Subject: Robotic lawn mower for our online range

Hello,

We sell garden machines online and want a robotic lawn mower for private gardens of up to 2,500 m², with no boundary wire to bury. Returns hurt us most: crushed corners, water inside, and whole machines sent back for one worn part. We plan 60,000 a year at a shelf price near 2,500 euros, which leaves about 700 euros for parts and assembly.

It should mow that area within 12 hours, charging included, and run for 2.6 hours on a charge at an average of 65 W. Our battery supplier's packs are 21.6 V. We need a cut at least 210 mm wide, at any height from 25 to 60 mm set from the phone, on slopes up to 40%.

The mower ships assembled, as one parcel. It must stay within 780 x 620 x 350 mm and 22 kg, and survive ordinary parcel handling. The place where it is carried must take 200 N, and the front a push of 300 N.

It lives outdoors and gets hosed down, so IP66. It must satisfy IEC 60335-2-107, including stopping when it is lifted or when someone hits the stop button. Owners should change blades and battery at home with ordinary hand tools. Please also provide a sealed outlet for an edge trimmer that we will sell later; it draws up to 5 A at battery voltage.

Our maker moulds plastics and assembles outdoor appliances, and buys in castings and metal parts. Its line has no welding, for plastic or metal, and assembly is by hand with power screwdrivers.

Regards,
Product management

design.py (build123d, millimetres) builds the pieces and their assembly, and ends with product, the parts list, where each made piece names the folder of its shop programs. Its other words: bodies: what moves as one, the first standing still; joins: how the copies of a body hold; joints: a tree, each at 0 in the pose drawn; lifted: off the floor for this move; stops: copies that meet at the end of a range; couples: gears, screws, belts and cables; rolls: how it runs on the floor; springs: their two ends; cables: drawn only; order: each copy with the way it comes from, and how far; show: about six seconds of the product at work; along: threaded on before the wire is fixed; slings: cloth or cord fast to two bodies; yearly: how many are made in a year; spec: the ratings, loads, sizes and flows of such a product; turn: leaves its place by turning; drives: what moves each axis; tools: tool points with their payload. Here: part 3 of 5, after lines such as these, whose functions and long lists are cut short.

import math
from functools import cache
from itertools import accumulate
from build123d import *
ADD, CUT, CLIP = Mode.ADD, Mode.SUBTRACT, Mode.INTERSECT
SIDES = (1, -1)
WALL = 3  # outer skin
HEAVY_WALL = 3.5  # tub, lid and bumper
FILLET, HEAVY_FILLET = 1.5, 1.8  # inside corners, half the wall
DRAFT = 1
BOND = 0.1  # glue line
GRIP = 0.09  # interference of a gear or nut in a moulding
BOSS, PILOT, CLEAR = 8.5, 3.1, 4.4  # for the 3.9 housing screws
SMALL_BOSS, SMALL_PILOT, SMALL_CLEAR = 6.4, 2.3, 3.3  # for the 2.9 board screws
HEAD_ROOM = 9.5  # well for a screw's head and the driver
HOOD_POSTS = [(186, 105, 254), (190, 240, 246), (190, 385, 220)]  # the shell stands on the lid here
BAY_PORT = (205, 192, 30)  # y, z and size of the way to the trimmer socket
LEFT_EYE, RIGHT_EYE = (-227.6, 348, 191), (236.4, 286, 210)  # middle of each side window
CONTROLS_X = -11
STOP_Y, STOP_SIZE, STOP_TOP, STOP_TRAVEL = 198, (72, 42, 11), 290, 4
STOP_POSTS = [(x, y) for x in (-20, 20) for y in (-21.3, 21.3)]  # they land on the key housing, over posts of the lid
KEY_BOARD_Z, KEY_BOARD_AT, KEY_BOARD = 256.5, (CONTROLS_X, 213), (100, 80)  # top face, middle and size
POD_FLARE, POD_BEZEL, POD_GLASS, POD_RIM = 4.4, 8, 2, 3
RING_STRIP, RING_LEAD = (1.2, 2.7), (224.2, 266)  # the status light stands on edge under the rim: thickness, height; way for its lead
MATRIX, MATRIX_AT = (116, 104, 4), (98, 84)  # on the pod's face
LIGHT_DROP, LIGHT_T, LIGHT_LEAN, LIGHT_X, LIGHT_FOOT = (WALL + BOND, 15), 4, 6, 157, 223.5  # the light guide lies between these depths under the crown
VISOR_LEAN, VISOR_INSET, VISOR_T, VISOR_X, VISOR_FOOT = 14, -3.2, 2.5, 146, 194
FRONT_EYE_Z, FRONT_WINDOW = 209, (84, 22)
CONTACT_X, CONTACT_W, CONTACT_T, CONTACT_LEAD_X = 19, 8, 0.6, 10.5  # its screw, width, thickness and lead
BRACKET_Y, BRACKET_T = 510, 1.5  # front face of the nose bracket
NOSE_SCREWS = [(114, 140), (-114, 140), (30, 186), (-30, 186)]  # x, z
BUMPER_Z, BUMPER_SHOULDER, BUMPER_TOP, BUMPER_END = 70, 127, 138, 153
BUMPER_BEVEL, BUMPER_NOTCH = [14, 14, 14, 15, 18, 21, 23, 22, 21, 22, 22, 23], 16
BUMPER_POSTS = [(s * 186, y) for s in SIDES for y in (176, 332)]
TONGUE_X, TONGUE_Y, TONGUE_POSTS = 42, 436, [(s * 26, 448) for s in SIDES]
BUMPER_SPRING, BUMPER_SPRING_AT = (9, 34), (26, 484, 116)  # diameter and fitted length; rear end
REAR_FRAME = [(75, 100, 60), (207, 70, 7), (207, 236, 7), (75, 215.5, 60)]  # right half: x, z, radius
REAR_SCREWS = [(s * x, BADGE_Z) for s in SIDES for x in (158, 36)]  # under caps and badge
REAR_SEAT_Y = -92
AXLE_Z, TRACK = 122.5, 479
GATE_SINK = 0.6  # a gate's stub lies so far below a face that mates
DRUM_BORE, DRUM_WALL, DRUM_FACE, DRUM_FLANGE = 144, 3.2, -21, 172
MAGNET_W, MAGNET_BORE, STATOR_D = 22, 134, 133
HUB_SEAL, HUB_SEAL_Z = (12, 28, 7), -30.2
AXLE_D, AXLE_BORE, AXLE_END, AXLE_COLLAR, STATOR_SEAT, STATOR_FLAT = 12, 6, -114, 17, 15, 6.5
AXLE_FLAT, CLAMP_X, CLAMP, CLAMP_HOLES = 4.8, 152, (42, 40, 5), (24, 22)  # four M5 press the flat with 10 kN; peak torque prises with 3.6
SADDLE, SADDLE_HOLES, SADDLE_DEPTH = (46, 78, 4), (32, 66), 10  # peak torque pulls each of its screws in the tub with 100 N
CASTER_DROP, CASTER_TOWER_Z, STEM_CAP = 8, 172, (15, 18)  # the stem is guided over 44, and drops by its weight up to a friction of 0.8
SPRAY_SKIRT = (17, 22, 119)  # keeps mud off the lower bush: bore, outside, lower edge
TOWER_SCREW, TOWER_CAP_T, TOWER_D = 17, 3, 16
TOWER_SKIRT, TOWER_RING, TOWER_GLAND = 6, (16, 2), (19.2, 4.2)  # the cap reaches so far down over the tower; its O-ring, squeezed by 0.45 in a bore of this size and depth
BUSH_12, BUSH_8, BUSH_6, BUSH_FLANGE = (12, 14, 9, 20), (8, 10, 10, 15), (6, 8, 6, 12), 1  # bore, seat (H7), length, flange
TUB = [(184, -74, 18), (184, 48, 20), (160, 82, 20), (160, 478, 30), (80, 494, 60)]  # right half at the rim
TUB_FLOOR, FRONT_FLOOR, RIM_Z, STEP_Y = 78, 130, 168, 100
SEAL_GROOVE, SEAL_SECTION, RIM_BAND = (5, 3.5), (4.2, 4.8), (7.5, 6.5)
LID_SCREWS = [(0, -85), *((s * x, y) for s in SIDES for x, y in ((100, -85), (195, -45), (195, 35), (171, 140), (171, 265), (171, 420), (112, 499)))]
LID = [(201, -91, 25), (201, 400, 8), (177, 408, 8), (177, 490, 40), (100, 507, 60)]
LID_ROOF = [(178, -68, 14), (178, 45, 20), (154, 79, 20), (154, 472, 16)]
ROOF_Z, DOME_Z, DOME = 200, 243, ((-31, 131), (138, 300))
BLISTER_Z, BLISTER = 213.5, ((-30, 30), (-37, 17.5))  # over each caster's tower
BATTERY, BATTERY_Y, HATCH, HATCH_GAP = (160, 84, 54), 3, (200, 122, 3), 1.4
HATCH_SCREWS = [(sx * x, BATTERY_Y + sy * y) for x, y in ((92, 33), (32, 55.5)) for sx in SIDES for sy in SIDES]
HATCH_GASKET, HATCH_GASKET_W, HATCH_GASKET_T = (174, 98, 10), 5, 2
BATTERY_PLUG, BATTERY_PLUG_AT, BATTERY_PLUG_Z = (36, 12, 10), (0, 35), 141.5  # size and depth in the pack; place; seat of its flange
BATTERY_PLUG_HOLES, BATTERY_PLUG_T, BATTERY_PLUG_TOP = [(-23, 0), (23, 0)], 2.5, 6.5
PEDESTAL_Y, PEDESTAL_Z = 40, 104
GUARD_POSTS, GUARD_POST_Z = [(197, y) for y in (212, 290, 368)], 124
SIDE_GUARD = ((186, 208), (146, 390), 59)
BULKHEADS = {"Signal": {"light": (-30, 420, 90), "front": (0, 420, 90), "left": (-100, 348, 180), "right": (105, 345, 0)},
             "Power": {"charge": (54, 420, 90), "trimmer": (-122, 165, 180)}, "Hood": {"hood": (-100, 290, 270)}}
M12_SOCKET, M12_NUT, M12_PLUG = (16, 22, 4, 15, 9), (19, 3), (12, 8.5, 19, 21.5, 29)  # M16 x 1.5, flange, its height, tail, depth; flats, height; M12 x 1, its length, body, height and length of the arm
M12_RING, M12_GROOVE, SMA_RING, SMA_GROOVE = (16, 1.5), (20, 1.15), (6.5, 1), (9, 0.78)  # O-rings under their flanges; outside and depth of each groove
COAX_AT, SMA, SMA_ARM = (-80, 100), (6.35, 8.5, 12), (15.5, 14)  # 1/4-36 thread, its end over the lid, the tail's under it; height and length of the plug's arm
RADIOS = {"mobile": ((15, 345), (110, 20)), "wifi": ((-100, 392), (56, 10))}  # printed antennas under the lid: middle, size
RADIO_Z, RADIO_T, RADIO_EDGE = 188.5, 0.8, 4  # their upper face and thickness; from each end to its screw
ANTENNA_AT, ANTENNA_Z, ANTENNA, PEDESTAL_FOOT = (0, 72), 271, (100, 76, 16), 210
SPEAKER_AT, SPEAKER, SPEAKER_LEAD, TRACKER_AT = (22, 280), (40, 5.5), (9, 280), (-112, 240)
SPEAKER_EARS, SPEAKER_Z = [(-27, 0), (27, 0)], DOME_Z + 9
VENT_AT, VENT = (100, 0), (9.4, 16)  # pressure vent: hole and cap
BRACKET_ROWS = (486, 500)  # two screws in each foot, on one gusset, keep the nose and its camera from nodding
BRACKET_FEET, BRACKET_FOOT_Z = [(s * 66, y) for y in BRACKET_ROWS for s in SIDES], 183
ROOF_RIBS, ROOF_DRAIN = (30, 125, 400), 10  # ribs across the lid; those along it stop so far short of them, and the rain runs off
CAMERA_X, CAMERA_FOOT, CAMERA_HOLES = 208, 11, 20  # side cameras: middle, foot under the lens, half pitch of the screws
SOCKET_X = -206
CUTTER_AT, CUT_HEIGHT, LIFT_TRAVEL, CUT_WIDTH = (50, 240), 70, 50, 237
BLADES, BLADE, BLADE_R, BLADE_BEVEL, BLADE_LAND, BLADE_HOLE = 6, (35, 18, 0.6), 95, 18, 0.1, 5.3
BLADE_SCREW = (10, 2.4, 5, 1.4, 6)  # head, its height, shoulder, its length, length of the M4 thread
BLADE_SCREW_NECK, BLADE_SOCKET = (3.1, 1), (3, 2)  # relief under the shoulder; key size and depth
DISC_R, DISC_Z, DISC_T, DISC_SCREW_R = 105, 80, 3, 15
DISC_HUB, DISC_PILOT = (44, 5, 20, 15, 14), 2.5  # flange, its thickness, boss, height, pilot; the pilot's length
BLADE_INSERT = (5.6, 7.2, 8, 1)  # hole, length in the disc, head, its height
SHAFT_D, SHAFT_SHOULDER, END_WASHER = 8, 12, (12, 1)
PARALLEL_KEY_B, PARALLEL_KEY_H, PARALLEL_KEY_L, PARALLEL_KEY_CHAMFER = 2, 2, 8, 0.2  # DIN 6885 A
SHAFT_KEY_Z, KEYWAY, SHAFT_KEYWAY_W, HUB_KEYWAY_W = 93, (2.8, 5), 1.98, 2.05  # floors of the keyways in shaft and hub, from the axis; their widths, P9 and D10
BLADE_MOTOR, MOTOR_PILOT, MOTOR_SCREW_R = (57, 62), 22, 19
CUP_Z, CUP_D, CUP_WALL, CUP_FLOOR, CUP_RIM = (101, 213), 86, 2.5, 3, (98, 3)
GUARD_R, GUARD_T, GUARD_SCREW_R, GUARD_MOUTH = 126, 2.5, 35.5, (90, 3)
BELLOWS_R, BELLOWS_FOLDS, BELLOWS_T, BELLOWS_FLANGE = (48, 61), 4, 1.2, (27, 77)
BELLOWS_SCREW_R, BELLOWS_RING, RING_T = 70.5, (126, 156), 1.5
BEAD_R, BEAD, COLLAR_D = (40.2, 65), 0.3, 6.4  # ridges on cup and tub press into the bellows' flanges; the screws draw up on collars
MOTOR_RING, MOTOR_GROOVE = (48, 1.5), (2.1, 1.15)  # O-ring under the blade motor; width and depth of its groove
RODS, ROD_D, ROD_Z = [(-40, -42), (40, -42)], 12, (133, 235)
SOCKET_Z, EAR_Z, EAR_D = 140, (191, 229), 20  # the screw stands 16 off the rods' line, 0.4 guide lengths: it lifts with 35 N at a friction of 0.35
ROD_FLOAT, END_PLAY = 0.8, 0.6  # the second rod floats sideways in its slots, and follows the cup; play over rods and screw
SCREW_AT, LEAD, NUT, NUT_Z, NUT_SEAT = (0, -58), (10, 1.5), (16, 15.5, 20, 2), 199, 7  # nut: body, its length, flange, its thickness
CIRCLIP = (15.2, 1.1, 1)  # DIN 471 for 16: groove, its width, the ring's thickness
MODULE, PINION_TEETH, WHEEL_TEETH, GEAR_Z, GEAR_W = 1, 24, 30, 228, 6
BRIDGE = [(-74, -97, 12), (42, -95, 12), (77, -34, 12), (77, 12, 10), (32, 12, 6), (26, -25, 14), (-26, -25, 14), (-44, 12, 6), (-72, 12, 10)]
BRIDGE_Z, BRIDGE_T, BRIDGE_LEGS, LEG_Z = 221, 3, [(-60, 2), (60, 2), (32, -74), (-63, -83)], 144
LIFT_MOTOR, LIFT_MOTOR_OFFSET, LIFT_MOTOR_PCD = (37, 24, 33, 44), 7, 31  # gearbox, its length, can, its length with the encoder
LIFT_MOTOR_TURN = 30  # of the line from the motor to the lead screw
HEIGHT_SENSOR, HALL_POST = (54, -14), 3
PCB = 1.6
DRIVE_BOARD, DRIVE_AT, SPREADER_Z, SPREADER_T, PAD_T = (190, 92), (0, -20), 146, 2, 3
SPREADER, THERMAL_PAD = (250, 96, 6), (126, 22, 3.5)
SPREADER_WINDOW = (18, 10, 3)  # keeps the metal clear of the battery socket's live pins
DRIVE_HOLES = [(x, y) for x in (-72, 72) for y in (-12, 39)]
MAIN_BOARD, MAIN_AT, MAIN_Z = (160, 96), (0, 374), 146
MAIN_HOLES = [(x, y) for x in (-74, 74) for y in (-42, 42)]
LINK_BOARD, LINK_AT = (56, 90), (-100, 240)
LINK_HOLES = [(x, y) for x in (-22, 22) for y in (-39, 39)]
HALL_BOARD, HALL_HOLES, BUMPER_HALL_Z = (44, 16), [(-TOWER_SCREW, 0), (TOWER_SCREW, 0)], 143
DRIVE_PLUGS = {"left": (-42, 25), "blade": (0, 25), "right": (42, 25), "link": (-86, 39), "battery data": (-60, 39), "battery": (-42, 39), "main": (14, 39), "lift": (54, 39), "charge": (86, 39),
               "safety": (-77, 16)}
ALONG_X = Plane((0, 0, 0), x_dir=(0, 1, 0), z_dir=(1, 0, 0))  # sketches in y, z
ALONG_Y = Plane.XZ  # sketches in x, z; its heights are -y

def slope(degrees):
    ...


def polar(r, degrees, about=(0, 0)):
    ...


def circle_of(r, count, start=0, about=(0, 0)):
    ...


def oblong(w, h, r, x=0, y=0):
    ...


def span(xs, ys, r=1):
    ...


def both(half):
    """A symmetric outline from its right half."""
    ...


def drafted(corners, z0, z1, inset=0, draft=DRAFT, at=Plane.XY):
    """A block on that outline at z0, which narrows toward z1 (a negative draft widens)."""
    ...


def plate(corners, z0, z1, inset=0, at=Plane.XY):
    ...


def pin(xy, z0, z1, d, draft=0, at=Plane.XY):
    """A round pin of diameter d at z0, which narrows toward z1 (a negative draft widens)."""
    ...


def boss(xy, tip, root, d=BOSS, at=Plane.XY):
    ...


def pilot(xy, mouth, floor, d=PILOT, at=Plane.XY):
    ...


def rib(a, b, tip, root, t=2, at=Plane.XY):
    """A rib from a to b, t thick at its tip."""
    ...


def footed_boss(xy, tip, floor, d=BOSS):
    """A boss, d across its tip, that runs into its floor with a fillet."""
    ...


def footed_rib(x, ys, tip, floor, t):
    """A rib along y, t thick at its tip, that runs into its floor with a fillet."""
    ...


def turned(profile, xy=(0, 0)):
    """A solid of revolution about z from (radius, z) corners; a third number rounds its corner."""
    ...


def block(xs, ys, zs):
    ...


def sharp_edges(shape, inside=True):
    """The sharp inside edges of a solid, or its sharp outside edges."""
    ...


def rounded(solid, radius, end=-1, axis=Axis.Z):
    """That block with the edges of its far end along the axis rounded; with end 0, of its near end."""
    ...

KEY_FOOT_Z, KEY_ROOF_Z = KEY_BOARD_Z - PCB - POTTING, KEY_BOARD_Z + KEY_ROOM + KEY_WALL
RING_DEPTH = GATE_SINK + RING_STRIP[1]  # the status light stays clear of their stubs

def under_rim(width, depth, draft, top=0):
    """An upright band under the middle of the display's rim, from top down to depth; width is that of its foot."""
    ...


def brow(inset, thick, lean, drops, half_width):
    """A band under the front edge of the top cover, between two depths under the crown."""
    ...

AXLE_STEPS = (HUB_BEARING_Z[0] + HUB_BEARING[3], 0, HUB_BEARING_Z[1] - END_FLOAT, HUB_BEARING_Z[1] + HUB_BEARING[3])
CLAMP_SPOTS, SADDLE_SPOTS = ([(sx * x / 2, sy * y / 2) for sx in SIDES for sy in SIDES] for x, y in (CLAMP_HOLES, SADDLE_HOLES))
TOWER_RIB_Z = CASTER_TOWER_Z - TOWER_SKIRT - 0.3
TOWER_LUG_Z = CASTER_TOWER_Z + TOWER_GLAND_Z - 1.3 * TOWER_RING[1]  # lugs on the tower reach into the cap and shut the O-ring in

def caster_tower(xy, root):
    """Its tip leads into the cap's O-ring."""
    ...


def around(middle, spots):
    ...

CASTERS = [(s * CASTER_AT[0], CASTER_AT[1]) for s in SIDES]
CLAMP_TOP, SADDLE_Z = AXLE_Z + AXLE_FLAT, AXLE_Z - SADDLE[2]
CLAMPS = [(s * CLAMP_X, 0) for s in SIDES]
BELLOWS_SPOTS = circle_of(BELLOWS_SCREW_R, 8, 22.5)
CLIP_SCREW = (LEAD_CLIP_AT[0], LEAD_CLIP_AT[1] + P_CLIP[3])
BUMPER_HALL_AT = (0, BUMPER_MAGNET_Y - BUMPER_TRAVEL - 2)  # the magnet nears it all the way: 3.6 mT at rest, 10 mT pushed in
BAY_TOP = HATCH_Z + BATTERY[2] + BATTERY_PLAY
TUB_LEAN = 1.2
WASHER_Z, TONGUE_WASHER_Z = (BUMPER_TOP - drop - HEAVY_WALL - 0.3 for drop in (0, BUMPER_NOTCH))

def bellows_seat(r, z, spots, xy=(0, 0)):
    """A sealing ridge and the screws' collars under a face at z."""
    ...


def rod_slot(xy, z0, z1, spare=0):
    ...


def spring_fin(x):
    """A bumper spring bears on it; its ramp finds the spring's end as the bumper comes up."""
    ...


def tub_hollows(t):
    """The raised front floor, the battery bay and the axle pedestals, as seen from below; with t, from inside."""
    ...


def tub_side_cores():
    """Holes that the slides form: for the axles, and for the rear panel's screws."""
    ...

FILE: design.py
@cache
def tub_blank():
    plan, floor, low = both(TUB), FRONT_FLOOR + HEAVY_WALL, RIM_Z - RIM_BAND[1]
    stand = lambda spots, top, d=BOSS, root=floor - 1: [boss(p, top, root, d) for p in spots]
    footed = lambda spots, top, d=BOSS: [footed_boss(p, top, floor, d) for p in spots]
    holes = lambda spots, top, depth, d=PILOT: [pilot(p, top, top - depth, d) for p in spots]
    saddles, plugs = [p for c in CLAMPS for p in around(c, SADDLE_SPOTS)], around(BATTERY_PLUG_AT, BATTERY_PLUG_HOLES)
    webs = AXLE_Z - SADDLE_DEPTH - 1.5  # under the saddles
    towers = [p for c in CASTERS for p in around(c, HALL_HOLES)]
    boards = [*around(MAIN_AT, MAIN_HOLES), *around(LINK_AT, LINK_HOLES)]
    halls, drives, legs = around(BUMPER_HALL_AT, HALL_HOLES), around(DRIVE_AT, DRIVE_HOLES), around(CUTTER_AT, BRIDGE_LEGS)
    rings, pivots = around(CUTTER_AT, BELLOWS_SPOTS), around(CUTTER_AT, [*RODS, SCREW_AT])
    (sx, sy, sz), lug = BUMPER_SPRING_AT, TOWER_GLAND[0] / 2 - 0.3
    with BuildPart() as room:
        add(drafted(plan, RIM_Z + 1, TUB_FLOOR + HEAVY_WALL, HEAVY_WALL, TUB_LEAN))
        add(tub_hollows(HEAVY_WALL), mode=CUT)
        fillet(sharp_edges(room.part, inside=False).filter_by_position(Axis.Z, TUB_FLOOR, RIM_Z), HEAVY_FILLET)
    with BuildPart() as groove:
        add(plate(plan, RIM_Z - SEAL_GROOVE[1], RIM_Z + 1, -SEAL_GROOVE[0]))
        add(plate(plan, RIM_Z - 5, RIM_Z + 2), mode=CUT)
    with BuildPart() as struts:  # the side guard bears on them over its whole width
        add(drafted(plan, RIM_Z - 1, FRONT_FLOOR, 0, TUB_LEAN))
        add([rib((TUB[2][0] - 12, y + dy), (SIDE_GUARD[0][1] - 1, y + dy), GUARD_POST_Z, RIM_Z, 2.4) for _, y in GUARD_POSTS for dy in (-5.6, 5.6)])
        fillet(sharp_edges(struts.part).filter_by_position(Axis.Z, FRONT_FLOOR + 1, low), FILLET)
        add(block((TUB[2][0] - 14, 220), SIDE_GUARD[1], (TUB_FLOOR, RIM_Z)), mode=CLIP)
    with BuildPart() as tub:
        add(drafted(plan, RIM_Z - 1, TUB_FLOOR, 0, TUB_LEAN))
        add(tub_hollows(0), mode=CUT)
        add(drafted(plan, RIM_Z, low, -RIM_BAND[0]))
        fillet(sharp_edges(tub.part), HEAVY_FILLET)
        add([*(pin(p, RIM_Z, RIM_Z - 14, BOSS + 0.4, 0.7) for p in LID_SCREWS),
             *(pin(p, RIM_Z, BUMPER_TOP + 0.3, 15, 0.7) for p in BUMPER_POSTS), *(pin(p, RIM_Z, GUARD_POST_Z + 13, 15, 0.7) for p in GUARD_POSTS)])
        add([*(pin(p, BUMPER_TOP + 1, WASHER_Z, BOSS, 0.7) for p in BUMPER_POSTS), *(pin(p, GUARD_POST_Z + 14, GUARD_POST_Z, BOSS + 2.5, 0.7) for p in GUARD_POSTS),
             *(rib((math.copysign(TUB[2][0] - 2, x), y + dy), (x, y + dy), 146, RIM_Z, 2.2) for x, y in BUMPER_POSTS for dy in (-5.6, 5.6)),
             struts.part, *(pin(p, FRONT_FLOOR + 1, SPRAY_SKIRT[2], SPRAY_SKIRT[1], DRAFT) for p in CASTERS),
             *(drafted(span((x - 4.2, x + 4.2), (REAR_SEAT_Y + WALL, TUB[0][1] + 2), 1), z - 4.4, RIM_Z, 0.04, -0.6) for x, z in REAR_SCREWS),
             *(spring_fin(s * sx) for s in SIDES),
             *(boss(p, TONGUE_WASHER_Z, FRONT_FLOOR + 1, BOSS - 0.2) for p in TONGUE_POSTS),
             *(rib((x - dx, y - dy), (x + dx, y + dy), BUMPER_TOP - BUMPER_NOTCH + 0.3, FRONT_FLOOR + 1, 2.4) for x, y in TONGUE_POSTS for dx, dy in ((8, 0), (0, 12))),
             *(rib((s * sx, sy - 1), (s * sx, sy + 6), sz + 5, FRONT_FLOOR + 1) for s in SIDES)])
        add(room.part, mode=CUT)
        add([*stand(saddles, SADDLE_Z, BOSS + 0.5, PEDESTAL_Z - 1), *(rib((x, y), (x, -y), webs, PEDESTAL_Z - 1, 2.4) for x, y in saddles if y > 0),
             *(rib((s * (CLAMP_X - SADDLE_HOLES[0] / 2), y), (s * (TUB[0][0] - 3), y), webs, PEDESTAL_Z - 1, 2.4) for s in SIDES for y in (-SADDLE_HOLES[1] / 2, SADDLE_HOLES[1] / 2)),
             *stand(plugs, BATTERY_PLUG_Z, SMALL_BOSS, BAY_TOP + 1),
             *stand(HATCH_SCREWS, TUB_FLOOR + 13, root=TUB_FLOOR + 1), *stand(drives, SPREADER_Z, SMALL_BOSS, BAY_TOP + 1),
             *(caster_tower(p, floor - 1) for p in CASTERS), *stand(towers, CASTER_TOWER_Z, SMALL_BOSS), *footed(boards, MAIN_Z, SMALL_BOSS), *footed(halls, BUMPER_HALL_Z, SMALL_BOSS),
             *footed([*legs, CLIP_SCREW], LEG_Z), *footed(rings, FRONT_FLOOR + 13), *bellows_seat(BEAD_R[1], FRONT_FLOOR, rings, CUTTER_AT),
             *footed(pivots[:2], SOCKET_Z, ROD_D + 6.5), *footed(pivots[2:], SOCKET_Z, 14), boss(CUTTER_AT, SOCKET_Z, floor - 1, CUP_D + 8),
             *(rib((x - TOWER_SCREW + 2, y), (x + TOWER_SCREW - 2, y), TOWER_RIB_Z, floor - 1, 1.6) for x, y in CASTERS),
             *(rib((x - dx, y - dy), (x + dx, y + dy), TOWER_LUG_Z, floor - 1, 1.2) for x, y in CASTERS for dx, dy in ((lug, 0), (0, lug))),
             *(footed_rib(x + dx, (374, 484), RIM_Z - 4, floor, 2.4) & plate([(374, floor + 4, 0), (374, floor - 2, 0), (490, floor - 2, 0), (490, RIM_Z, 0), (y - 20, RIM_Z, 0)], -160, 160, at=ALONG_X)
               for x, y in CASTERS for dx in (-5.6, 5.6)),
             *(rib((-157, y), (157, y), floor + 5, floor - 1, 2.4) for y in (122, 316, 374)), *(rib((x, 122), (x, 420), floor + 4, floor - 1, 2.4) for x in (-50, 140)),
             *(rib((s * 84, y), (s * 126.5, y), TUB_FLOOR + 22, TUB_FLOOR + 1, 1.8) for s in SIDES for y in (-20, 20))])
        add([groove.part, *holes(LID_SCREWS, RIM_Z, 11.5), *holes(saddles, SADDLE_Z, 13.5), *holes(plugs, BATTERY_PLUG_Z, 7.6, SMALL_PILOT), *holes(drives, SPREADER_Z, 11, SMALL_PILOT), *holes(towers, CASTER_TOWER_Z, 18, SMALL_PILOT),
             *holes(boards, MAIN_Z, 12, SMALL_PILOT), *holes(halls, BUMPER_HALL_Z, 10, SMALL_PILOT), *holes([*legs, CLIP_SCREW], LEG_Z, 11.5),
             *holes(HATCH_SCREWS, TUB_FLOOR, -11), *holes(rings, FRONT_FLOOR - BELLOWS_T, -12.2), *holes(BUMPER_POSTS, WASHER_Z, -9), *holes(TONGUE_POSTS, TONGUE_WASHER_Z, -11.5), *holes(GUARD_POSTS, GUARD_POST_Z, -17),
             *(pin(p, RIM_Z, BUMPER_TOP + 3.3, 9.2, 0.7) for p in BUMPER_POSTS), *(pin(p, RIM_Z, GUARD_POST_Z + 16, 9.2, 0.7) for p in GUARD_POSTS),
             *(pin(p, FRONT_FLOOR, CASTER_TOWER_Z, BUSH_8[1] - 1.4, -0.6) for p in CASTERS), rod_slot(pivots[0], ROD_Z[0], SOCKET_Z), rod_slot(pivots[1], ROD_Z[0], SOCKET_Z, ROD_FLOAT), pin(pivots[2], ROD_Z[0], SOCKET_Z, BUSH_6[1]),
             pin(CUTTER_AT, FRONT_FLOOR - 1, SOCKET_Z + 1, CUP_D + 2, -0.7), drafted(oblong(*BATTERY_PLUG[:2], 2, *BATTERY_PLUG_AT), BAY_TOP - 1, BAY_TOP + 5, -0.6, -DRAFT),
             *(pin(p, FRONT_FLOOR, SPRAY_SKIRT[2], SPRAY_SKIRT[0], -DRAFT) for p in CASTERS)], mode=CUT)
    return tub.part


def make_tub():
    """Each caster tower is reamed through, so that its two bushes lie in line and keep their play."""
    with BuildPart() as tub:
        add(tub_blank())
        add(tub_side_cores(), mode=CUT)
        add([pin(p, FRONT_FLOOR, CASTER_TOWER_Z, BUSH_8[1]) for p in CASTERS], mode=CUT)
    return tub.part


def make_lid_seal():
    gap = (SEAL_GROOVE[0] - SEAL_SECTION[0]) / 2
    with BuildPart() as seal:
        add(plate(both(TUB), 0, SEAL_SECTION[1], gap - SEAL_GROOVE[0]))
        add(plate(both(TUB), 0, SEAL_SECTION[1], -gap), mode=CUT)
    return seal.part


EYES = [(math.copysign(CAMERA_X, x), y, z) for x, y, z in (RIGHT_EYE, LEFT_EYE)]
MODULE_FEET = [(x, y + s * CAMERA_HOLES, z - CAMERA_FOOT) for x, y, z in (*EYES, (SOCKET_X, *BAY_PORT[:2])) for s in SIDES]
PEDESTAL_SPOTS = circle_of(14, 3, 90)
ANTENNA_SPOTS = circle_of(45, 3, 30)
RADIO_SPOTS = [(x + s * (length / 2 - RADIO_EDGE), y) for (x, y), (length, _) in RADIOS.values() for s in SIDES]
FLANGE_Z = RIM_Z + HEAVY_WALL
M12_SPOTS = {name: spot for spots in BULKHEADS.values() for name, spot in spots.items()}


def make_lid():
    towers = [((s * x, y), z) for x, y, z in HOOD_POSTS for s in SIDES]
    roof = lambda t: [rounded(part, HEAVY_FILLET + HEAVY_WALL - t) for part in (
        drafted(both(LID_ROOF), RIM_Z - 1, ROOF_Z - t, t - 0.6, 8), drafted(span(*DOME, 22), ROOF_Z - 8, DOME_Z - t, t - HEAVY_WALL - 2, 2),
        *(drafted(span([x + dx for dx in BLISTER[0]], [y + dy for dy in BLISTER[1]], 12), BLISTER_Z - t, RIM_Z - 1, t, -3) for x, y in CASTERS))]
    with BuildPart() as lid:
        add(roof(0))
        add(drafted(both(LID), RIM_Z, FLANGE_Z))
        fillet(sharp_edges(lid.part).filter_by_position(Axis.Z, RIM_Z + 1, DOME_Z), HEAVY_FILLET)
        add([drafted(span((x - 8, x + 8) if x < 0 else (x - 12, x + 8), (y - 27, y + 27), 6), RIM_Z, FLANGE_Z) for x, y, _ in (*EYES, (SOCKET_X, *BAY_PORT[:2]))])
        add([*(boss(p, z, RIM_Z + 1, HEAD_ROOM + 4) for p, z in towers), *(boss((x, y), z, RIM_Z + 1, SMALL_BOSS) for x, y, z in MODULE_FEET),
             *(boss(p, BRACKET_FOOT_Z, RIM_Z + 1) for p in BRACKET_FEET), *(boss(p, PEDESTAL_FOOT, ROOF_Z - 1) for p in around(ANTENNA_AT, PEDESTAL_SPOTS)),
             boss(SPEAKER_AT, SPEAKER_Z - 1, DOME_Z - 1, SPEAKER[0]), *(boss(p, SPEAKER_Z, DOME_Z - 1, SMALL_BOSS) for p in around(SPEAKER_AT, SPEAKER_EARS)),
             boss(TRACKER_AT, ROOF_Z + 12, ROOF_Z - 1, 37), *(boss(p, KEY_FOOT_Z - 0.6, DOME_Z - 3, 4.2) for p in around((CONTROLS_X, STOP_Y), STOP_POSTS)),
             *(rib((s * 60, -56), (s * 60, -52), REAR_FRAME[3][1] - WALL + 0.8, ROOF_Z - 1, 2.4) for s in SIDES),
             *(rib((x, LID_ROOF[-1][1] - WALL), (x, y), BRACKET_FOOT_Z - 0.5, RIM_Z + 1, 2.2) for x, y in BRACKET_FEET if y == BRACKET_ROWS[1]),
             *(rib((x, ROOF_RIBS[1] + ROOF_DRAIN), (x, end), ROOF_Z + 5, ROOF_Z - 1, 2.2) for x, end in ((-55, 450), (140, ROOF_RIBS[2] - ROOF_DRAIN))),
             *(rib((-148, y), (148, y), ROOF_Z + 4, ROOF_Z - 1, 2.2) for y in ROOF_RIBS)])
        add([*roof(HEAVY_WALL), block((-230, 230), (-120, 520), (RIM_Z - 5, RIM_Z))], mode=CUT)
        add([boss(p, RADIO_Z, ROOF_Z - 1, SMALL_BOSS) for p in RADIO_SPOTS])
        add([*(boss(p, z - WALL, RIM_Z - 1, HEAD_ROOM - 1) for p, z in towers), *(pin(p, z + 1, z - 4, CLEAR) for p, z in towers), *(pin(p, RIM_Z - 1, FLANGE_Z + 1, CLEAR, -DRAFT) for p in LID_SCREWS),
             *(pilot((x, y), z, max(z - 24, RIM_Z + 1.5), SMALL_PILOT) for x, y, z in MODULE_FEET), *(pilot(p, BRACKET_FOOT_Z, BRACKET_FOOT_Z - 12.5) for p in BRACKET_FEET),
             *(pilot(p, PEDESTAL_FOOT, PEDESTAL_FOOT - 11) for p in around(ANTENNA_AT, PEDESTAL_SPOTS)), *(pin(p, ROOF_Z - 5, ROOF_Z + 1, M12_SOCKET[0] + 0.2, -0.5) for p in M12_SPOTS.values()),
             pin(COAX_AT, ROOF_Z - 5, ROOF_Z + 1, SMA[0] + 0.15, -0.5), *(pilot(p, RADIO_Z, RADIO_Z + 9.5, SMALL_PILOT) for p in RADIO_SPOTS),
             pin(SPEAKER_AT, DOME_Z, SPEAKER_Z + 1, SPEAKER[0] - 4.6, -0.7), *(pilot(p, SPEAKER_Z, DOME_Z, SMALL_PILOT) for p in around(SPEAKER_AT, SPEAKER_EARS)), pin(VENT_AT, ROOF_Z - 5, ROOF_Z + 1, VENT[0], -0.5),
             pin(TRACKER_AT, ROOF_Z, ROOF_Z + 13, 32.4, -0.7), pin(SPEAKER_LEAD, DOME_Z - 5, DOME_Z + 1, 5, -DRAFT)], mode=CUT)
    return lid.part


HATCH_SPOTS = [(x, y - BATTERY_Y) for x, y in HATCH_SCREWS]


def make_battery_hatch():
    """z = 0 on its inner face."""
    with BuildPart() as rim:  # keeps the gasket in its place
        add(plate(oblong(*HATCH_GASKET), 0, HATCH_GAP - 0.1, -2.2))
        add(plate(oblong(*HATCH_GASKET), 0, HATCH_GAP, -0.3), mode=CUT)
    with BuildPart() as hatch:
        add(drafted(oblong(*HATCH[:2], 10), 0, -HATCH[2]))
        add(rim.part)
        add([pin(p, 0, HATCH_GAP, BOSS - 0.5, DRAFT) for p in HATCH_SPOTS])
        add([pin(p, 2, -4, CLEAR, 0.5) for p in HATCH_SPOTS], mode=CUT)
    return hatch.part


def make_hatch_gasket():
    with BuildPart() as gasket:
        add(plate(oblong(*HATCH_GASKET), 0, HATCH_GASKET_T))
        add(plate(oblong(*HATCH_GASKET), 0, HATCH_GASKET_T, HATCH_GASKET_W), mode=CUT)
    return gasket.part


def make_antenna_pedestal():
    """A funnel; z = 0 under its foot."""
    high = ANTENNA_Z - PEDESTAL_FOOT
    with BuildPart() as pedestal:
        add(turned([(4, 0), (22, 0), (38, high - 2.5, FILLET), (ANTENNA[0] / 2, high - 2.5), (ANTENNA[0] / 2 + 0.05, high), (36.2, high), (20.3, WALL, FILLET), (4.05, WALL)]))
        add([pin(p, high - 1, high - 11, SMALL_BOSS + 0.2, 0.7) for p in ANTENNA_SPOTS])
        add([*(pilot(p, high, high - 9, SMALL_PILOT) for p in ANTENNA_SPOTS), *(pin(p, -1, WALL + 0.5, CLEAR, -0.5) for p in PEDESTAL_SPOTS)], mode=CUT)
    return pedestal.part


def make_heat_spreader():
    with BuildPart() as spreader:
        with BuildSketch():
            RectangleRounded(*SPREADER)
            with Locations(*DRIVE_HOLES):
                Circle(SMALL_CLEAR / 2, mode=CUT)
            with Locations(DRIVE_PLUGS["battery"]):
                RectangleRounded(*SPREADER_WINDOW, mode=CUT)
        extrude(amount=SPREADER_T)
    return spreader.part


# Nose bracket: an upright plate with a tongue for the camera and two feet bent back
BRACKET_X, BRACKET_TONGUE, BRACKET_Z, BRACKET_FOOT, BRACKET_BEND = 122, 42, (130, 226), (48, 478), 1.5
FRONT_CAMERA_SCREWS = [(s * 34, FRONT_EYE_Z) for s in SIDES]
BRACKET_WINDOWS = [(54, 12, 3, 0, FRONT_EYE_Z), (100, 28, 5, 0, 156)]
BRACKET_SHOULDER = BRACKET_FOOT_Z - BRACKET_BEND
BRACKET_RELIEF, CAMERA_CLEAR = BRACKET_SHOULDER - 3, 3.4


def make_nose_bracket():
    back, relief = BRACKET_Y - BRACKET_T, BRACKET_RELIEF
    with BuildPart() as bracket:
        with BuildSketch(ALONG_Y.offset(-BRACKET_Y)):
            with BuildLine():
                Polyline(*both([(BRACKET_X, BRACKET_Z[0]), (BRACKET_X, BRACKET_SHOULDER), (BRACKET_FOOT[0], BRACKET_SHOULDER), (BRACKET_FOOT[0], relief), (BRACKET_TONGUE, relief), (BRACKET_TONGUE, BRACKET_Z[1])]), close=True)
            make_face()
            for w, h, r, x, z in BRACKET_WINDOWS:
                with Locations((x, z)):
                    RectangleRounded(w, h, r, mode=CUT)
            with Locations(*NOSE_SCREWS):
                Circle(CLEAR / 2, mode=CUT)
            with Locations(*FRONT_CAMERA_SCREWS):
                Circle(CAMERA_CLEAR / 2, mode=CUT)
        extrude(amount=BRACKET_T)
        for x in (BRACKET_FOOT[0], -BRACKET_X):
            with BuildSketch(ALONG_X.offset(x)):
                with BuildLine():
                    Polyline((back - BRACKET_BEND, BRACKET_FOOT_Z), (BRACKET_FOOT[1], BRACKET_FOOT_Z), (BRACKET_FOOT[1], BRACKET_FOOT_Z + BRACKET_T), (back - BRACKET_BEND, BRACKET_FOOT_Z + BRACKET_T))
                    RadiusArc((back - BRACKET_BEND, BRACKET_FOOT_Z + BRACKET_T), (BRACKET_Y, BRACKET_SHOULDER), BRACKET_BEND + BRACKET_T)
                    Line((BRACKET_Y, BRACKET_SHOULDER), (back, BRACKET_SHOULDER))
                    RadiusArc((back - BRACKET_BEND, BRACKET_FOOT_Z), (back, BRACKET_SHOULDER), BRACKET_BEND)
                make_face()
            extrude(amount=BRACKET_X - BRACKET_FOOT[0], dir=(1, 0, 0))
        add([pin(p, BRACKET_FOOT_Z - 1, BRACKET_FOOT_Z + 3, CLEAR) for p in BRACKET_FEET], mode=CUT)
    return bracket.part


CONTACT_PATH, CONTACT_BEND = [(-12, 0), (10, 0), (10, 19), (33, 31)], 1.5  # middle of the strip, from its screw: outward, forward


def make_charging_contact():
    """z = 0 under its foot."""
    with BuildPart() as contact:
        with BuildLine(Plane.XZ):
            FilletPolyline(*[(x, z + CONTACT_T / 2) for x, z in CONTACT_PATH], radius=CONTACT_BEND + CONTACT_T / 2)
        with BuildSketch(ALONG_X.offset(CONTACT_PATH[0][0])):
            with Locations((0, CONTACT_T / 2)):
                Rectangle(CONTACT_W, CONTACT_T)
        sweep()
        add(pin((0, 0), -1, 2, SMALL_CLEAR), mode=CUT)
    return contact.part


# ---------------------------------------------------------------- cutting unit
GUARD_SPOTS = circle_of(GUARD_SCREW_R, 4, 0)
MOTOR_SPOTS = circle_of(MOTOR_SCREW_R, 4, 45)
DISC_SPOTS = circle_of(DISC_SCREW_R, 3, 90)
BLADE_ANGLES = [30 + k * 360 / BLADES for k in range(BLADES)]
DISC_RIM_Z = CUT_HEIGHT + BLADE_SCREW[3]
HUB_Z = DISC_Z + DISC_T
MOTOR_Z = CUP_Z[0] + CUP_FLOOR
GUARD_Z = CUP_Z[0] - BELLOWS_T
GEAR_CENTRES = MODULE * (PINION_TEETH + WHEEL_TEETH) / 2
PINION_AT = polar(-GEAR_CENTRES, LIFT_MOTOR_TURN, SCREW_AT)
LIFT_MOTOR_AT = polar(-LIFT_MOTOR_OFFSET, LIFT_MOTOR_TURN, PINION_AT)
LIFT_MOTOR_HOLES, LIFT_MOTOR_SPOTS = ([polar(LIFT_MOTOR_PCD / 2, a + turn, middle) for a in (90, 150, 210, 270)] for turn, middle in ((0, (0, 0)), (LIFT_MOTOR_TURN, LIFT_MOTOR_AT)))
SHAFT_END, HUB_TOP = HUB_Z - DISC_PILOT + 0.5, HUB_Z + DISC_HUB[3]
BRIDGE_TOP = BRIDGE_Z + BRIDGE_T


def cup_blank():
    (low, top), r = CUP_Z, CUP_D / 2
    lean = (top - low) * slope(0.6)
    web = lambda p, aside, foot, t: rib((r - 1.2, aside), (math.hypot(*p), aside), foot, top, t).rotate(Axis.Z, math.degrees(math.atan2(p[1], p[0])))
    groove = (sum(MOTOR_RING) - MOTOR_GROOVE[0]) / 2, (sum(MOTOR_RING) + MOTOR_GROOVE[0]) / 2, MOTOR_Z - MOTOR_GROOVE[1]
    body = turned([(MOTOR_PILOT / 2 + 0.1, low), (r - lean, low), (r, top), (0, top), (0, MOTOR_Z), (MOTOR_PILOT / 2 + 0.1, MOTOR_Z)])
    with BuildPart() as ears:
        add([body, *(pin(p, top, EAR_Z[0], EAR_D + 0.6, 0.6) for p in RODS), *(web(p, aside, EAR_Z[0] + 0.5, 3) for p in RODS for aside in (-7.5, 7.5))])
        fillet(sharp_edges(ears.part).filter_by_position(Axis.Z, EAR_Z[0] + 1, top), 1.2)
    with BuildPart() as cup:
        add(body)
        add(pin((0, 0), top, top - CUP_RIM[1], CUP_RIM[0], DRAFT))
        fillet(sharp_edges(cup.part).group_by(Axis.Z)[-1], FILLET)
        add([ears.part, *(pin(p, top, EAR_Z[1], EAR_D + 0.6, 0.6) for p in RODS), pin(SCREW_AT, top, NUT_Z + NUT[3], NUT[0] + 6, 0.6), pin(HEIGHT_SENSOR, top, top - 5.5, 13, 0.6), web(HEIGHT_SENSOR, 0, top - 5, 3),
             *(web(SCREW_AT, aside, NUT_Z + 3, 3) for aside in (-7.5, 7.5)), *bellows_seat(BEAD_R[0], low, GUARD_SPOTS)])
        add(rounded(pin((0, 0), top + 1, MOTOR_Z, CUP_D - 2 * CUP_WALL, 0.6), FILLET, 0), mode=CUT)
        add([boss(p, low + 13, MOTOR_Z - 1) for p in GUARD_SPOTS])
        add(turned([(groove[0], MOTOR_Z), (groove[0], groove[2], 0.4), (groove[1], groove[2], 0.4), (groove[1], MOTOR_Z)]), mode=CUT)
        add([*(pin(p, *EAR_Z, BUSH_12[1] - 1.2, -0.6) for p in RODS), pin(SCREW_AT, NUT_Z, NUT_Z + NUT[3] + NUT_SEAT, NUT[0] - GRIP), pin(SCREW_AT, NUT_Z + NUT[3] + NUT_SEAT, top + 1, NUT[0] + 0.2, -0.6), pin(HEIGHT_SENSOR, top, top - 3, 8 + BOND),
             *(pilot(p, GUARD_Z, low + 11) for p in GUARD_SPOTS), *(pin(p, low - 1, MOTOR_Z + 1, 4.5) for p in MOTOR_SPOTS)], mode=CUT)
    return cup.part


def make_motor_cup():
    """Each ear is reamed through, so that its two bushes lie in line and keep their play."""
    with BuildPart() as cup:
        add(cup_blank())
        add([pin(p, *EAR_Z, BUSH_12[1]) for p in RODS], mode=CUT)
    return cup.part


def make_lift_bridge():
    halls, stop, seat = around(HEIGHT_SENSOR, HALL_HOLES), EAR_Z[1] + BUSH_FLANGE, ROD_Z[1] + END_PLAY
    with BuildPart() as bridge:
        add(drafted(BRIDGE, BRIDGE_TOP, BRIDGE_Z))
        add([*(boss(p, LEG_Z, BRIDGE_Z + 1, HEAD_ROOM + 4) for p in BRIDGE_LEGS), *(boss(p, tip, BRIDGE_Z + 1, d) for p in RODS for tip, d in ((stop + 2.5, EAR_D + 6.6), (seat + 2.4, ROD_D + 6.5))),
             boss(SCREW_AT, BRIDGE_Z + BUSH_6[2] - BUSH_FLANGE, BRIDGE_Z + 1, 14), *(boss(p, tip, BRIDGE_Z + 1, SMALL_BOSS) for p in halls for tip in (BRIDGE_TOP + HALL_POST, BRIDGE_Z - 2.5))])
        fillet(sharp_edges(bridge.part), FILLET)
        add([*(boss(p, LEG_Z + WALL, BRIDGE_TOP + 1, HEAD_ROOM - 1) for p in BRIDGE_LEGS), *(pin(p, LEG_Z - 1, LEG_Z + 4, CLEAR) for p in BRIDGE_LEGS),
             *(boss(p, stop, BRIDGE_Z - 1, EAR_D + 1.8) for p in RODS), *(rod_slot(p, EAR_Z[1], seat, spare) for p, spare in zip(RODS, (0, ROD_FLOAT))), pin(SCREW_AT, BRIDGE_Z - 1, GEAR_Z, BUSH_6[1]), pin(PINION_AT, BRIDGE_Z - 1, BRIDGE_TOP + 1, 12.2),
             *(pin(p, BRIDGE_Z - 1, BRIDGE_TOP + 1, 3.4) for p in LIFT_MOTOR_SPOTS), *(pilot(p, BRIDGE_TOP + HALL_POST, BRIDGE_Z - 3, SMALL_PILOT) for p in halls)], mode=CUT)
    return bridge.part


SCREW_ENDS = (SOCKET_Z - 6, SOCKET_Z + BUSH_FLANGE, BRIDGE_Z - BUSH_FLANGE - END_PLAY, GEAR_Z + GEAR_W + 1)  # foot, thread from and to, top
JOURNAL, JOURNAL_FLAT = 5.96, 2.5

def make_lead_screw():
    foot, start, end, top = SCREW_ENDS
    r, j = LEAD[0] / 2, JOURNAL / 2
    with BuildPart() as screw:
        add(turned([(0, foot), (j - 0.5, foot), (j, foot + 0.5), (j, start), (r - 1, start), (r, start + 1), (r, end - 1), (r - 1, end), (j, end), (j, top - 0.5), (j - 0.5, top), (0, top)]))
        add(block((-4, 4), (JOURNAL_FLAT, 4), (GEAR_Z, top + 1)), mode=CUT)
    return screw.part


NUT_GROOVE_Z = CUP_Z[1] - NUT_Z


def make_lead_nut():
    """Its flange carries the cup, and a circlip holds it in when the cup is pushed up."""
    body, length, flange, t = NUT
    with BuildPart() as nut:
        add(turned([(LEAD[0] / 2, 0), (flange / 2, 0), (flange / 2, t), (body / 2, t), (body / 2, t + length - 0.5), (body / 2 - 0.5, t + length), (LEAD[0] / 2, t + length)]))
        add(tube(CIRCLIP[0], flange, CIRCLIP[1]).translate((0, 0, NUT_GROOVE_Z)), mode=CUT)
    return nut.part


def gear(teeth, bore):
    """A spur gear of 20 degrees with a flatted bore; one tooth points along +x."""
    pitch = MODULE * teeth / 2
    base, root, tip = pitch * math.cos(math.radians(20)), pitch - 1.25 * MODULE, pitch + MODULE
    involute = lambda r: math.tan(math.acos(min(base / r, 1))) - math.acos(min(base / r, 1))
    half = lambda r: math.degrees((math.pi * MODULE / 2 - 0.1) / (2 * pitch) + involute(pitch) - involute(r))
    radii = (root, pitch - 0.2 * MODULE, tip)
    with BuildPart() as wheel:
        with BuildSketch():
            with BuildLine():
                for a in (k * 360 / teeth for k in range(teeth)):
                    flanks = [[polar(r, a + s * half(r)) for r in radii] for s in (-1, 1)]
                    add([Edge.make_three_point_arc(*f) for f in flanks])
                    add([Edge.make_line(flanks[0][2], flanks[1][2]), Edge.make_line(flanks[1][0], polar(root, a + 360 / teeth - half(root)))])
            make_face()
        extrude(amount=GEAR_W)
        add(pin((0, 0), 0, GEAR_W, bore).cut(block((-4, 4), (JOURNAL_FLAT, 4), (-1, GEAR_W + 1))), mode=CUT)
        add(turned([(5.4, GEAR_W), (5.5, 3), (root - 2.5, 3), (root - 2.4, GEAR_W)]), mode=CUT)
    return wheel.part


def make_lift_pinion():
    return gear(PINION_TEETH, 6 - GRIP)


def make_lift_gear():
    return gear(WHEEL_TEETH, JOURNAL - GRIP)


def make_bellows():
    (inner, outer), (hole, flange) = BELLOWS_R, BELLOWS_FLANGE
    low, top = GUARD_Z + BELLOWS_T, FRONT_FLOOR - BELLOWS_T
    pitch = (top - low - BELLOWS_T) / BELLOWS_FOLDS
    folds = [low + k * pitch for k in range(BELLOWS_FOLDS)]
    outside = [(r, z + dz) for z in folds for r, dz in ((inner + 1, 0), (inner + 1, 1.2), (outer, 2.3), (outer, 5.5))]
    inside = [(r, z + dz) for z in folds for r, dz in ((inner, 2.2), (outer - 1, 3.3), (outer - 1, 4.5), (inner, 5.6))]
    with BuildPart() as bellows:
        add(turned([(hole, GUARD_Z), (inner + 1, GUARD_Z), *outside[1:], (inner + 1, top - BELLOWS_T), (inner + 1, top), (flange, top), (flange, FRONT_FLOOR), (inner, FRONT_FLOOR), *inside[::-1], (inner, low), (hole, low)]))
        add([*(pin(p, GUARD_Z - 1, low + 0.5, COLLAR_D + 0.2) for p in GUARD_SPOTS), *(pin(p, top - 0.5, FRONT_FLOOR + 1, COLLAR_D + 0.2) for p in BELLOWS_SPOTS)], mode=CUT)
    return bellows.part


def make_bellows_ring():
    with BuildPart() as clamp:
        with BuildSketch():
            Circle(BELLOWS_RING[1] / 2)
            Circle(BELLOWS_RING[0] / 2, mode=CUT)
            with Locations(*BELLOWS_SPOTS):
                Circle(CLEAR / 2, mode=CUT)
        extrude(amount=RING_T)
    return clamp.part


def make_disc_guard():
    """Its skirt reaches down round the blades; in front it is cut back, so that the grass comes in standing."""
    top = [(25, GUARD_Z), (66, GUARD_Z), (114, GUARD_Z - 11), (GUARD_R - 2, GUARD_Z - 17, FILLET + GUARD_T), (GUARD_R, CUT_HEIGHT)]
    under = [(GUARD_R - GUARD_T, CUT_HEIGHT), (GUARD_R - 4.3, GUARD_Z - 18.6, FILLET), (113, GUARD_Z - 11 - GUARD_T), (65.7, GUARD_Z - GUARD_T), (25.05, GUARD_Z - GUARD_T)]
    with BuildPart() as guard:
        add(turned(top + under))
        add(drafted(span((-GUARD_MOUTH[0], GUARD_MOUTH[0]), (40, 150), 0), CUT_HEIGHT + GUARD_MOUTH[1], CUT_HEIGHT - 1, 0, -45), mode=CUT)
        add([pin(p, GUARD_Z - 4, GUARD_Z + 1, CLEAR) for p in GUARD_SPOTS], mode=CUT)
    return guard.part


def make_disc():
    under = [(DISC_HUB[4] / 2 + 0.05, DISC_Z), (36, DISC_Z), (68, DISC_RIM_Z), (DISC_R, DISC_RIM_Z)]
    spots = [polar(BLADE_R, a) for a in BLADE_ANGLES]
    with BuildPart() as disc:
        add(turned([*under, (DISC_R - 0.1, DISC_RIM_Z + 6), (DISC_R - 2.2, DISC_RIM_Z + 6), (DISC_R - 2.3, DISC_RIM_Z + DISC_T), (68.4, DISC_RIM_Z + DISC_T), (36.4, HUB_Z), (under[0][0], HUB_Z)]))
        add([*(boss(p, DISC_RIM_Z + BLADE_INSERT[1], DISC_RIM_Z + 1, 12.5) for p in spots), *(rib(polar(52, a), polar(BLADE_R - 5, a), DISC_RIM_Z + 6.6, DISC_RIM_Z + 1.5, 1.8) & pin((0, 0), 60, 90, 200).cut(pin((0, 0), 60, 90, 128)) for a in BLADE_ANGLES)])
        add([*(pin(p, DISC_RIM_Z, DISC_RIM_Z + BLADE_INSERT[1], BLADE_INSERT[0]) for p in spots), *(pin(p, DISC_Z - 1, HUB_Z + 1, 4.5) for p in DISC_SPOTS)], mode=CUT)
    return disc.part


def make_disc_hub():
    """z = 0 where the disc bears on it."""
    flange, t, body, high, spigot = DISC_HUB
    with BuildPart() as hub:
        add(turned([(SHAFT_D / 2, -DISC_PILOT), (spigot / 2 - 0.5, -DISC_PILOT), (spigot / 2, 0.5 - DISC_PILOT), (spigot / 2, 0), (flange / 2, 0), (flange / 2, t), (body / 2, t), (body / 2, high), (SHAFT_D / 2, high)]))
        add([*(pin(p, 0, t, 4) for p in DISC_SPOTS), block((0, KEYWAY[1]), (-HUB_KEYWAY_W / 2, HUB_KEYWAY_W / 2), (-DISC_PILOT, high))], mode=CUT)
    return hub.part


BLADE_TIP = CUT_WIDTH / 2 - BLADE_R


def make_blade():
    """Sharp along both long edges; its pivot is the origin."""
    length, width, t = BLADE
    run = (t - BLADE_LAND) / slope(BLADE_BEVEL)
    with BuildPart() as blade:
        with BuildSketch(ALONG_X.offset(BLADE_TIP - length)):
            Polygon((-width / 2, 0), (width / 2, 0), (width / 2, BLADE_LAND), (width / 2 - run, t), (run - width / 2, t), (-width / 2, BLADE_LAND), align=None)
        extrude(amount=length)
        Hole(BLADE_HOLE / 2)
    return blade.part


def make_blade_screw():
    """z = 0 under the head; the shank points to -z."""
    (head, high, shoulder, length, thread), (neck, run_out) = BLADE_SCREW, BLADE_SCREW_NECK
    with BuildPart() as screw:
        add(turned([(0, high), (head / 2 - 1.6, high), (head / 2, high - 1.2), (head / 2, 0), (shoulder / 2, 0), (shoulder / 2, -length), (neck / 2, -length), (neck / 2, -length - run_out),
                    (2, -length - run_out), (2, -length - thread), (0, -length - thread)]))
        with BuildSketch(Plane.XY.offset(high)):
            RegularPolygon(BLADE_SOCKET[0] / 2, 6, major_radius=False)
        extrude(amount=-BLADE_SOCKET[1], mode=CUT)
    return screw.part


# ---------------------------------------------------------------- boards, bare
def board(size, holes=()):
    with BuildPart() as pcb:
        with BuildSketch():
            RectangleRounded(*size, 2)
            if holes:
                with Locations(*holes):
                    Circle(1.6, mode=CUT)
        extrude(amount=PCB)
    return pcb.part


def make_drive_board():
    return board(DRIVE_BOARD, DRIVE_HOLES)


def make_main_board():
    return board(MAIN_BOARD, MAIN_HOLES)


def make_transition_board():
    return board(LINK_BOARD, LINK_HOLES)


def make_key_board():
    return board(KEY_BOARD)


def make_hall_board():
    return board(HALL_BOARD, HALL_HOLES)


# ---------------------------------------------------------------- bought parts
def tube(bore, outside, length):
    with BuildPart() as part:
        with BuildSketch():
            Circle(outside / 2)
            if bore:
                Circle(bore / 2, mode=CUT)
        extrude(amount=length)
    return part.part


@cache
def pan_screw(d, length, tapping=True):
    """Pan head with a cross recess: a tapping screw, or ISO 7045."""
    head, high = (1.9 * d, 0.83 * d) if tapping else {3: (5.6, 2.4), 4: (8, 3.1), 5: (9.5, 3.7)}[d]
    point = [(d / 2, 0.8 * d - length), (0.1 * d, -length)] if tapping else [(d / 2, 0.12 * d - length), (0.39 * d, -length)]
    with BuildPart() as screw:
        add(turned([(0, high), (0.33 * head, high), (head / 2, high / 2), (head / 2, 0), (d / 2, 0), *point, (0, -length)]))
        with BuildSketch(Plane.XY.offset(high)):
            Rectangle(0.5 * head, 0.1 * head)
            Rectangle(0.1 * head, 0.5 * head)
        extrude(amount=-0.6 * high, mode=CUT)
    return screw.part


def washer_screw(d, length, washer, tapping=True):
    """A pan head screw with its washer captive; z = 0 under the washer."""
    with BuildPart() as screw:
        add(pan_screw(d, length, tapping).translate((0, 0, washer[1])))
        add(tube(0, *washer))
    return screw.part


def make_insert():
    """z = 0 under its head. The 6.3 knurl, which melts into the hole's wall, is drawn smooth."""
    hole, length, head, high = BLADE_INSERT
    with BuildPart() as insert:
        add(turned([(2, high), (head / 2, high), (head / 2, 0), (hole / 2 + 0.04, 0), (hole / 2 + 0.04, -length), (2, -length)]))
    return insert.part


def make_parallel_key_key():
    with BuildPart() as key:
        with BuildSketch():
            SlotOverall(PARALLEL_KEY_L, PARALLEL_KEY_B)
        extrude(amount=PARALLEL_KEY_H)
        chamfer(key.faces().sort_by(Axis.Z)[0].edges() + key.faces().sort_by(Axis.Z)[-1].edges(), PARALLEL_KEY_CHAMFER)
    return key.part


def make_circlip():
    """Drawn in its groove; the gap lies toward -y."""
    groove, _, t = CIRCLIP
    with BuildPart() as clip:
        with BuildSketch():
            with Locations((0, 0.5)):
                Circle(groove / 2 + 1.7)
            with Locations((0, -groove / 2 - 1.2)):
                RectangleRounded(10, 4.6, 1.2)
            Circle(groove / 2, mode=CUT)
            Rectangle(3.3, groove, align=(Align.CENTER, Align.MAX), mode=CUT)
            with Locations(*((s * 3.3, -groove / 2 - 1.5) for s in SIDES)):
                Circle(0.85, mode=CUT)
        extrude(amount=t)
    return clip.part


def plain_nut(d, flats, high):
    with BuildPart() as nut:
        with BuildSketch():
            RegularPolygon(flats / 2, 6, major_radius=False)
            Circle(d / 2, mode=CUT)
        extrude(amount=high)
    return nut.part


def bearing_rings(size):
    bore, race, outside, width = size
    return tube(bore, race, width), tube(race + 0.2, outside, width)


def flanged_bush(size):
    """The flange lies on z = 0, the sleeve below; it is sold over size, and has its play once it is pressed into an H7 seat."""
    bore, outside, length, flange = size
    with BuildPart() as bush:
        add(turned([(bore / 2 + 0.03, BUSH_FLANGE), (flange / 2, BUSH_FLANGE), (flange / 2, 0), (outside / 2 + 0.04, 0), (outside / 2 + 0.04, BUSH_FLANGE - length), (bore / 2 + 0.03, BUSH_FLANGE - length)]))
    return bush.part


def make_shaft_seal():
    bore, outside, w = HUB_SEAL
    r = bore / 2
    with BuildPart() as seal:
        add(turned([(r + 1.5, 0), (outside / 2 - 0.5, 0), (outside / 2, 0.7), (outside / 2, w), (outside / 2 - 1.6, w), (outside / 2 - 1.8, 2), (r + 2.4, 2), (r + 2.4, w - 0.4), (r + 1.6, w - 0.4), (r, w - 2), (r + 1.4, 2)]))
    return seal.part


def o_ring(size):
    bore, cord = size
    with BuildPart() as seal:
        Torus((bore + cord) / 2, cord / 2)
    return seal.part


def make_stator():
    """27 wound teeth on a pressed steel spider."""
    r, w = STATOR_D / 2, MAGNET_W / 2
    with BuildPart() as stator:
        add(turned([(0, 0), (41, 0), (41, -w), (47, -w), (47, w), (41, w), (41, 3), (11, 3), (11, AXLE_STEPS[2] - 1), (0, AXLE_STEPS[2] - 1)]))
        add([shape.rotate(Axis.Z, k * 360 / 27) for k in range(27) for shape in (plate(span((46, r - 2.5), (-4.6, 4.6), 0), -w - 3.5, w + 3.5), plate(span((r - 2.5, r - 0.3), (-6, 6), 0), -w, w))])
        add(pin((0, 0), 0, w + 1, STATOR_SEAT - 0.02).cut(block((-9, 9), (STATOR_FLAT, 9), (-1, 13))), mode=CUT)
    return stator.part


def make_magnet_ring():
    """30 magnets in their steel back ring."""
    with BuildPart() as rotor:
        add(tube(MAGNET_BORE + 5, DRUM_BORE - 0.06, MAGNET_W))
        add([plate(span((MAGNET_BORE / 2, MAGNET_BORE / 2 + 3), (-6, 6), 0), 0, MAGNET_W).rotate(Axis.Z, k * 12) for k in range(30)])
    return rotor.part


def make_blade_motor():
    """z = 0 on its mounting face."""
    d, length = BLADE_MOTOR
    with BuildPart() as motor:
        add(turned([(SHAFT_SHOULDER / 2 + 0.05, -2), (MOTOR_PILOT / 2, -2), (MOTOR_PILOT / 2, 0), (d / 2, 0), (d / 2, length - 2), (d / 2 - 2, length), (0, length), (0, length - 6), (SHAFT_SHOULDER / 2 + 0.05, length - 6)]))
        add([pin(p, 0, 8, 4) for p in MOTOR_SPOTS], mode=CUT)
    return motor.part


def make_blade_motor_shaft():
    with BuildPart() as shaft:
        add([pin((0, 0), SHAFT_END - MOTOR_Z, HUB_TOP - MOTOR_Z, SHAFT_D - 0.02), pin((0, 0), HUB_TOP - MOTOR_Z, BLADE_MOTOR[1] - 6.1, SHAFT_SHOULDER)])
        add([plate(oblong(SHAFT_KEYWAY_W, PARALLEL_KEY_L, SHAFT_KEYWAY_W / 2 - 0.01, 0, SHAFT_KEY_Z - MOTOR_Z), KEYWAY[0], SHAFT_D, at=ALONG_X),
             pin((0, 0), SHAFT_END - MOTOR_Z, SHAFT_END - MOTOR_Z + 8, 4)], mode=CUT)
    return shaft.part


def make_lift_motor():
    """z = 0 on its mounting face; the output stands off the middle, toward +x."""
    box, long, can, rest = LIFT_MOTOR
    with BuildPart() as motor:
        add([pin((0, 0), 0, -long, box), pin((0, 0), -long, -long - rest, can), pin((LIFT_MOTOR_OFFSET, 0), 0, 6, 12)])
        add([pin((LIFT_MOTOR_OFFSET, 0), 6, -10, 6.1), *(pin(p, 0, -6, 3) for p in LIFT_MOTOR_HOLES)], mode=CUT)
    return motor.part


def make_lift_motor_shaft():
    with BuildPart() as shaft:
        add(pin((0, 0), -9.9, GEAR_Z + GEAR_W + 1 - BRIDGE_Z, 6))
        add(block((-4, 4), (JOURNAL_FLAT, 4), (GEAR_Z - BRIDGE_Z, 20)), mode=CUT)
    return shaft.part


def make_battery():
    with BuildPart() as pack:
        add(plate(oblong(*BATTERY[:2], 6), 0, BATTERY[2]))
        chamfer(pack.edges().group_by(Axis.Z)[-1], 2)
        add(plate(oblong(*BATTERY_PLUG[:2], 2, BATTERY_PLUG_AT[0], BATTERY_PLUG_AT[1] - BATTERY_Y), BATTERY[2] - BATTERY_PLUG[2], BATTERY[2], -0.1), mode=CUT)
    return pack.part


def make_antenna():
    with BuildPart() as antenna:
        add(turned([(0, 0), (ANTENNA[0] / 2, 0), (ANTENNA[0] / 2, PCB), (ANTENNA[1] / 2, PCB), (ANTENNA[1] / 2, 9), (28, 9), (28, ANTENNA[2]), (0, ANTENNA[2])]))
        add([pin(p, 0, PCB, SMALL_CLEAR) for p in ANTENNA_SPOTS], mode=CUT)
    return antenna.part


def make_speaker():
    """z = 0 under its rim."""
    r = SPEAKER[0] / 2
    with BuildPart() as speaker:
        add(turned([(0, 2 - SPEAKER[1]), (9, 2 - SPEAKER[1]), (9, -1.6), (r - 3, 0), (r, 0), (r, 2), (r - 2, 2), (6, 0.4), (0, 1.2)]))
        add([plate(span((r - 1.5, r + 11), (-4, 4), 3), 0, 1).rotate(Axis.Z, a) for a in (0, 180)])
        add([pin(p, 0, 1, SMALL_CLEAR) for p in SPEAKER_EARS], mode=CUT)
    return speaker.part


def footed_module(nose):
    """A sealed case on a foot with two holes; it faces +x, and its axis is z = 0."""
    with BuildPart() as module:
        add([plate(oblong(16, 26, 2), -CAMERA_FOOT, CAMERA_FOOT), plate(oblong(10, 2 * CAMERA_HOLES + 8, 3), -CAMERA_FOOT, 2 - CAMERA_FOOT), pin((0, 0), 8, 12, nose, at=ALONG_X)])
        add([pin((0, 0), 12, 10.5, nose - 5, at=ALONG_X), *(pin((0, s * CAMERA_HOLES), -CAMERA_FOOT, 0, SMALL_CLEAR) for s in SIDES)], mode=CUT)
    return module.part


def make_front_camera():
    """Colour camera between the two eyes of the time-of-flight sensor; z = 0 on its face."""
    with BuildPart() as camera:
        add([plate(oblong(78, 20, 3), -14, 0), *(pin((x, 0), 0, 8, d) for x, d in ((-18, 9), (0, 11), (18, 9)))])
        add([pin((x, 0), 0, -7, 3) for x, _ in FRONT_CAMERA_SCREWS], mode=CUT)
    return camera.part


def make_light_strip():
    with BuildPart() as strip:
        add(brow(LIGHT_T + BOND, 1.5, LIGHT_LEAN, (5, 12), VISOR_X - 25))
    return strip.part


def make_matrix():
    with BuildPart() as matrix:
        add(plate(oblong(*MATRIX[:2], 2, *MATRIX_AT), -POD_GLASS - MATRIX[2], -POD_GLASS))
    return matrix.part


def make_ring_strip():
    return under_rim(RING_STRIP[0], RING_DEPTH, 0, GATE_SINK)


def m12_socket():
    """z = 0 on top of the wall, where a ring under its flange seals."""
    (d, flange, high, tail, deep), mate = M12_SOCKET, M12_PLUG[0]
    with BuildPart() as shell:
        add(turned([(0, -tail), (d / 2, -tail), (d / 2, 0), (flange / 2, 0), (flange / 2, high), (mate / 2, high), (mate / 2, high - deep), (0, high - deep)]))
        add(tube(d, *M12_GROOVE), mode=CUT)
    return shell.part


def m12_plug():
    """Screwed home in a socket whose flange lies on z = 0; the lead leaves along +x."""
    (d, reach, body, level, arm), face = M12_PLUG, M12_SOCKET[2]
    ring_d = body + 1
    with BuildPart() as plug:
        add(turned([(0, face - reach), (d / 2, face - reach), (d / 2, face), (ring_d / 2, face), (ring_d / 2, face + 6), (body / 2, face + 6), (body / 2, level + body / 2 - 2), (body / 2 - 2, level + body / 2), (0, level + body / 2)]))
        add(pin((0, level), 0, arm, 14, 2, ALONG_X))
    return plug.part


def make_coax_socket():
    """z = 0 on top of the wall; its flange seals from below."""
    d, end, tail = SMA
    with BuildPart() as jack:
        add(turned([(0, -tail), (2, -tail), (2, -HEAVY_WALL - 2), (5.5, -HEAVY_WALL - 2), (5.5, -HEAVY_WALL), (d / 2, -HEAVY_WALL), (d / 2, end), (0, end)]))
        add(tube(d, *SMA_GROOVE).translate((0, 0, -HEAVY_WALL - SMA_GROOVE[1])), mode=CUT)
    return jack.part
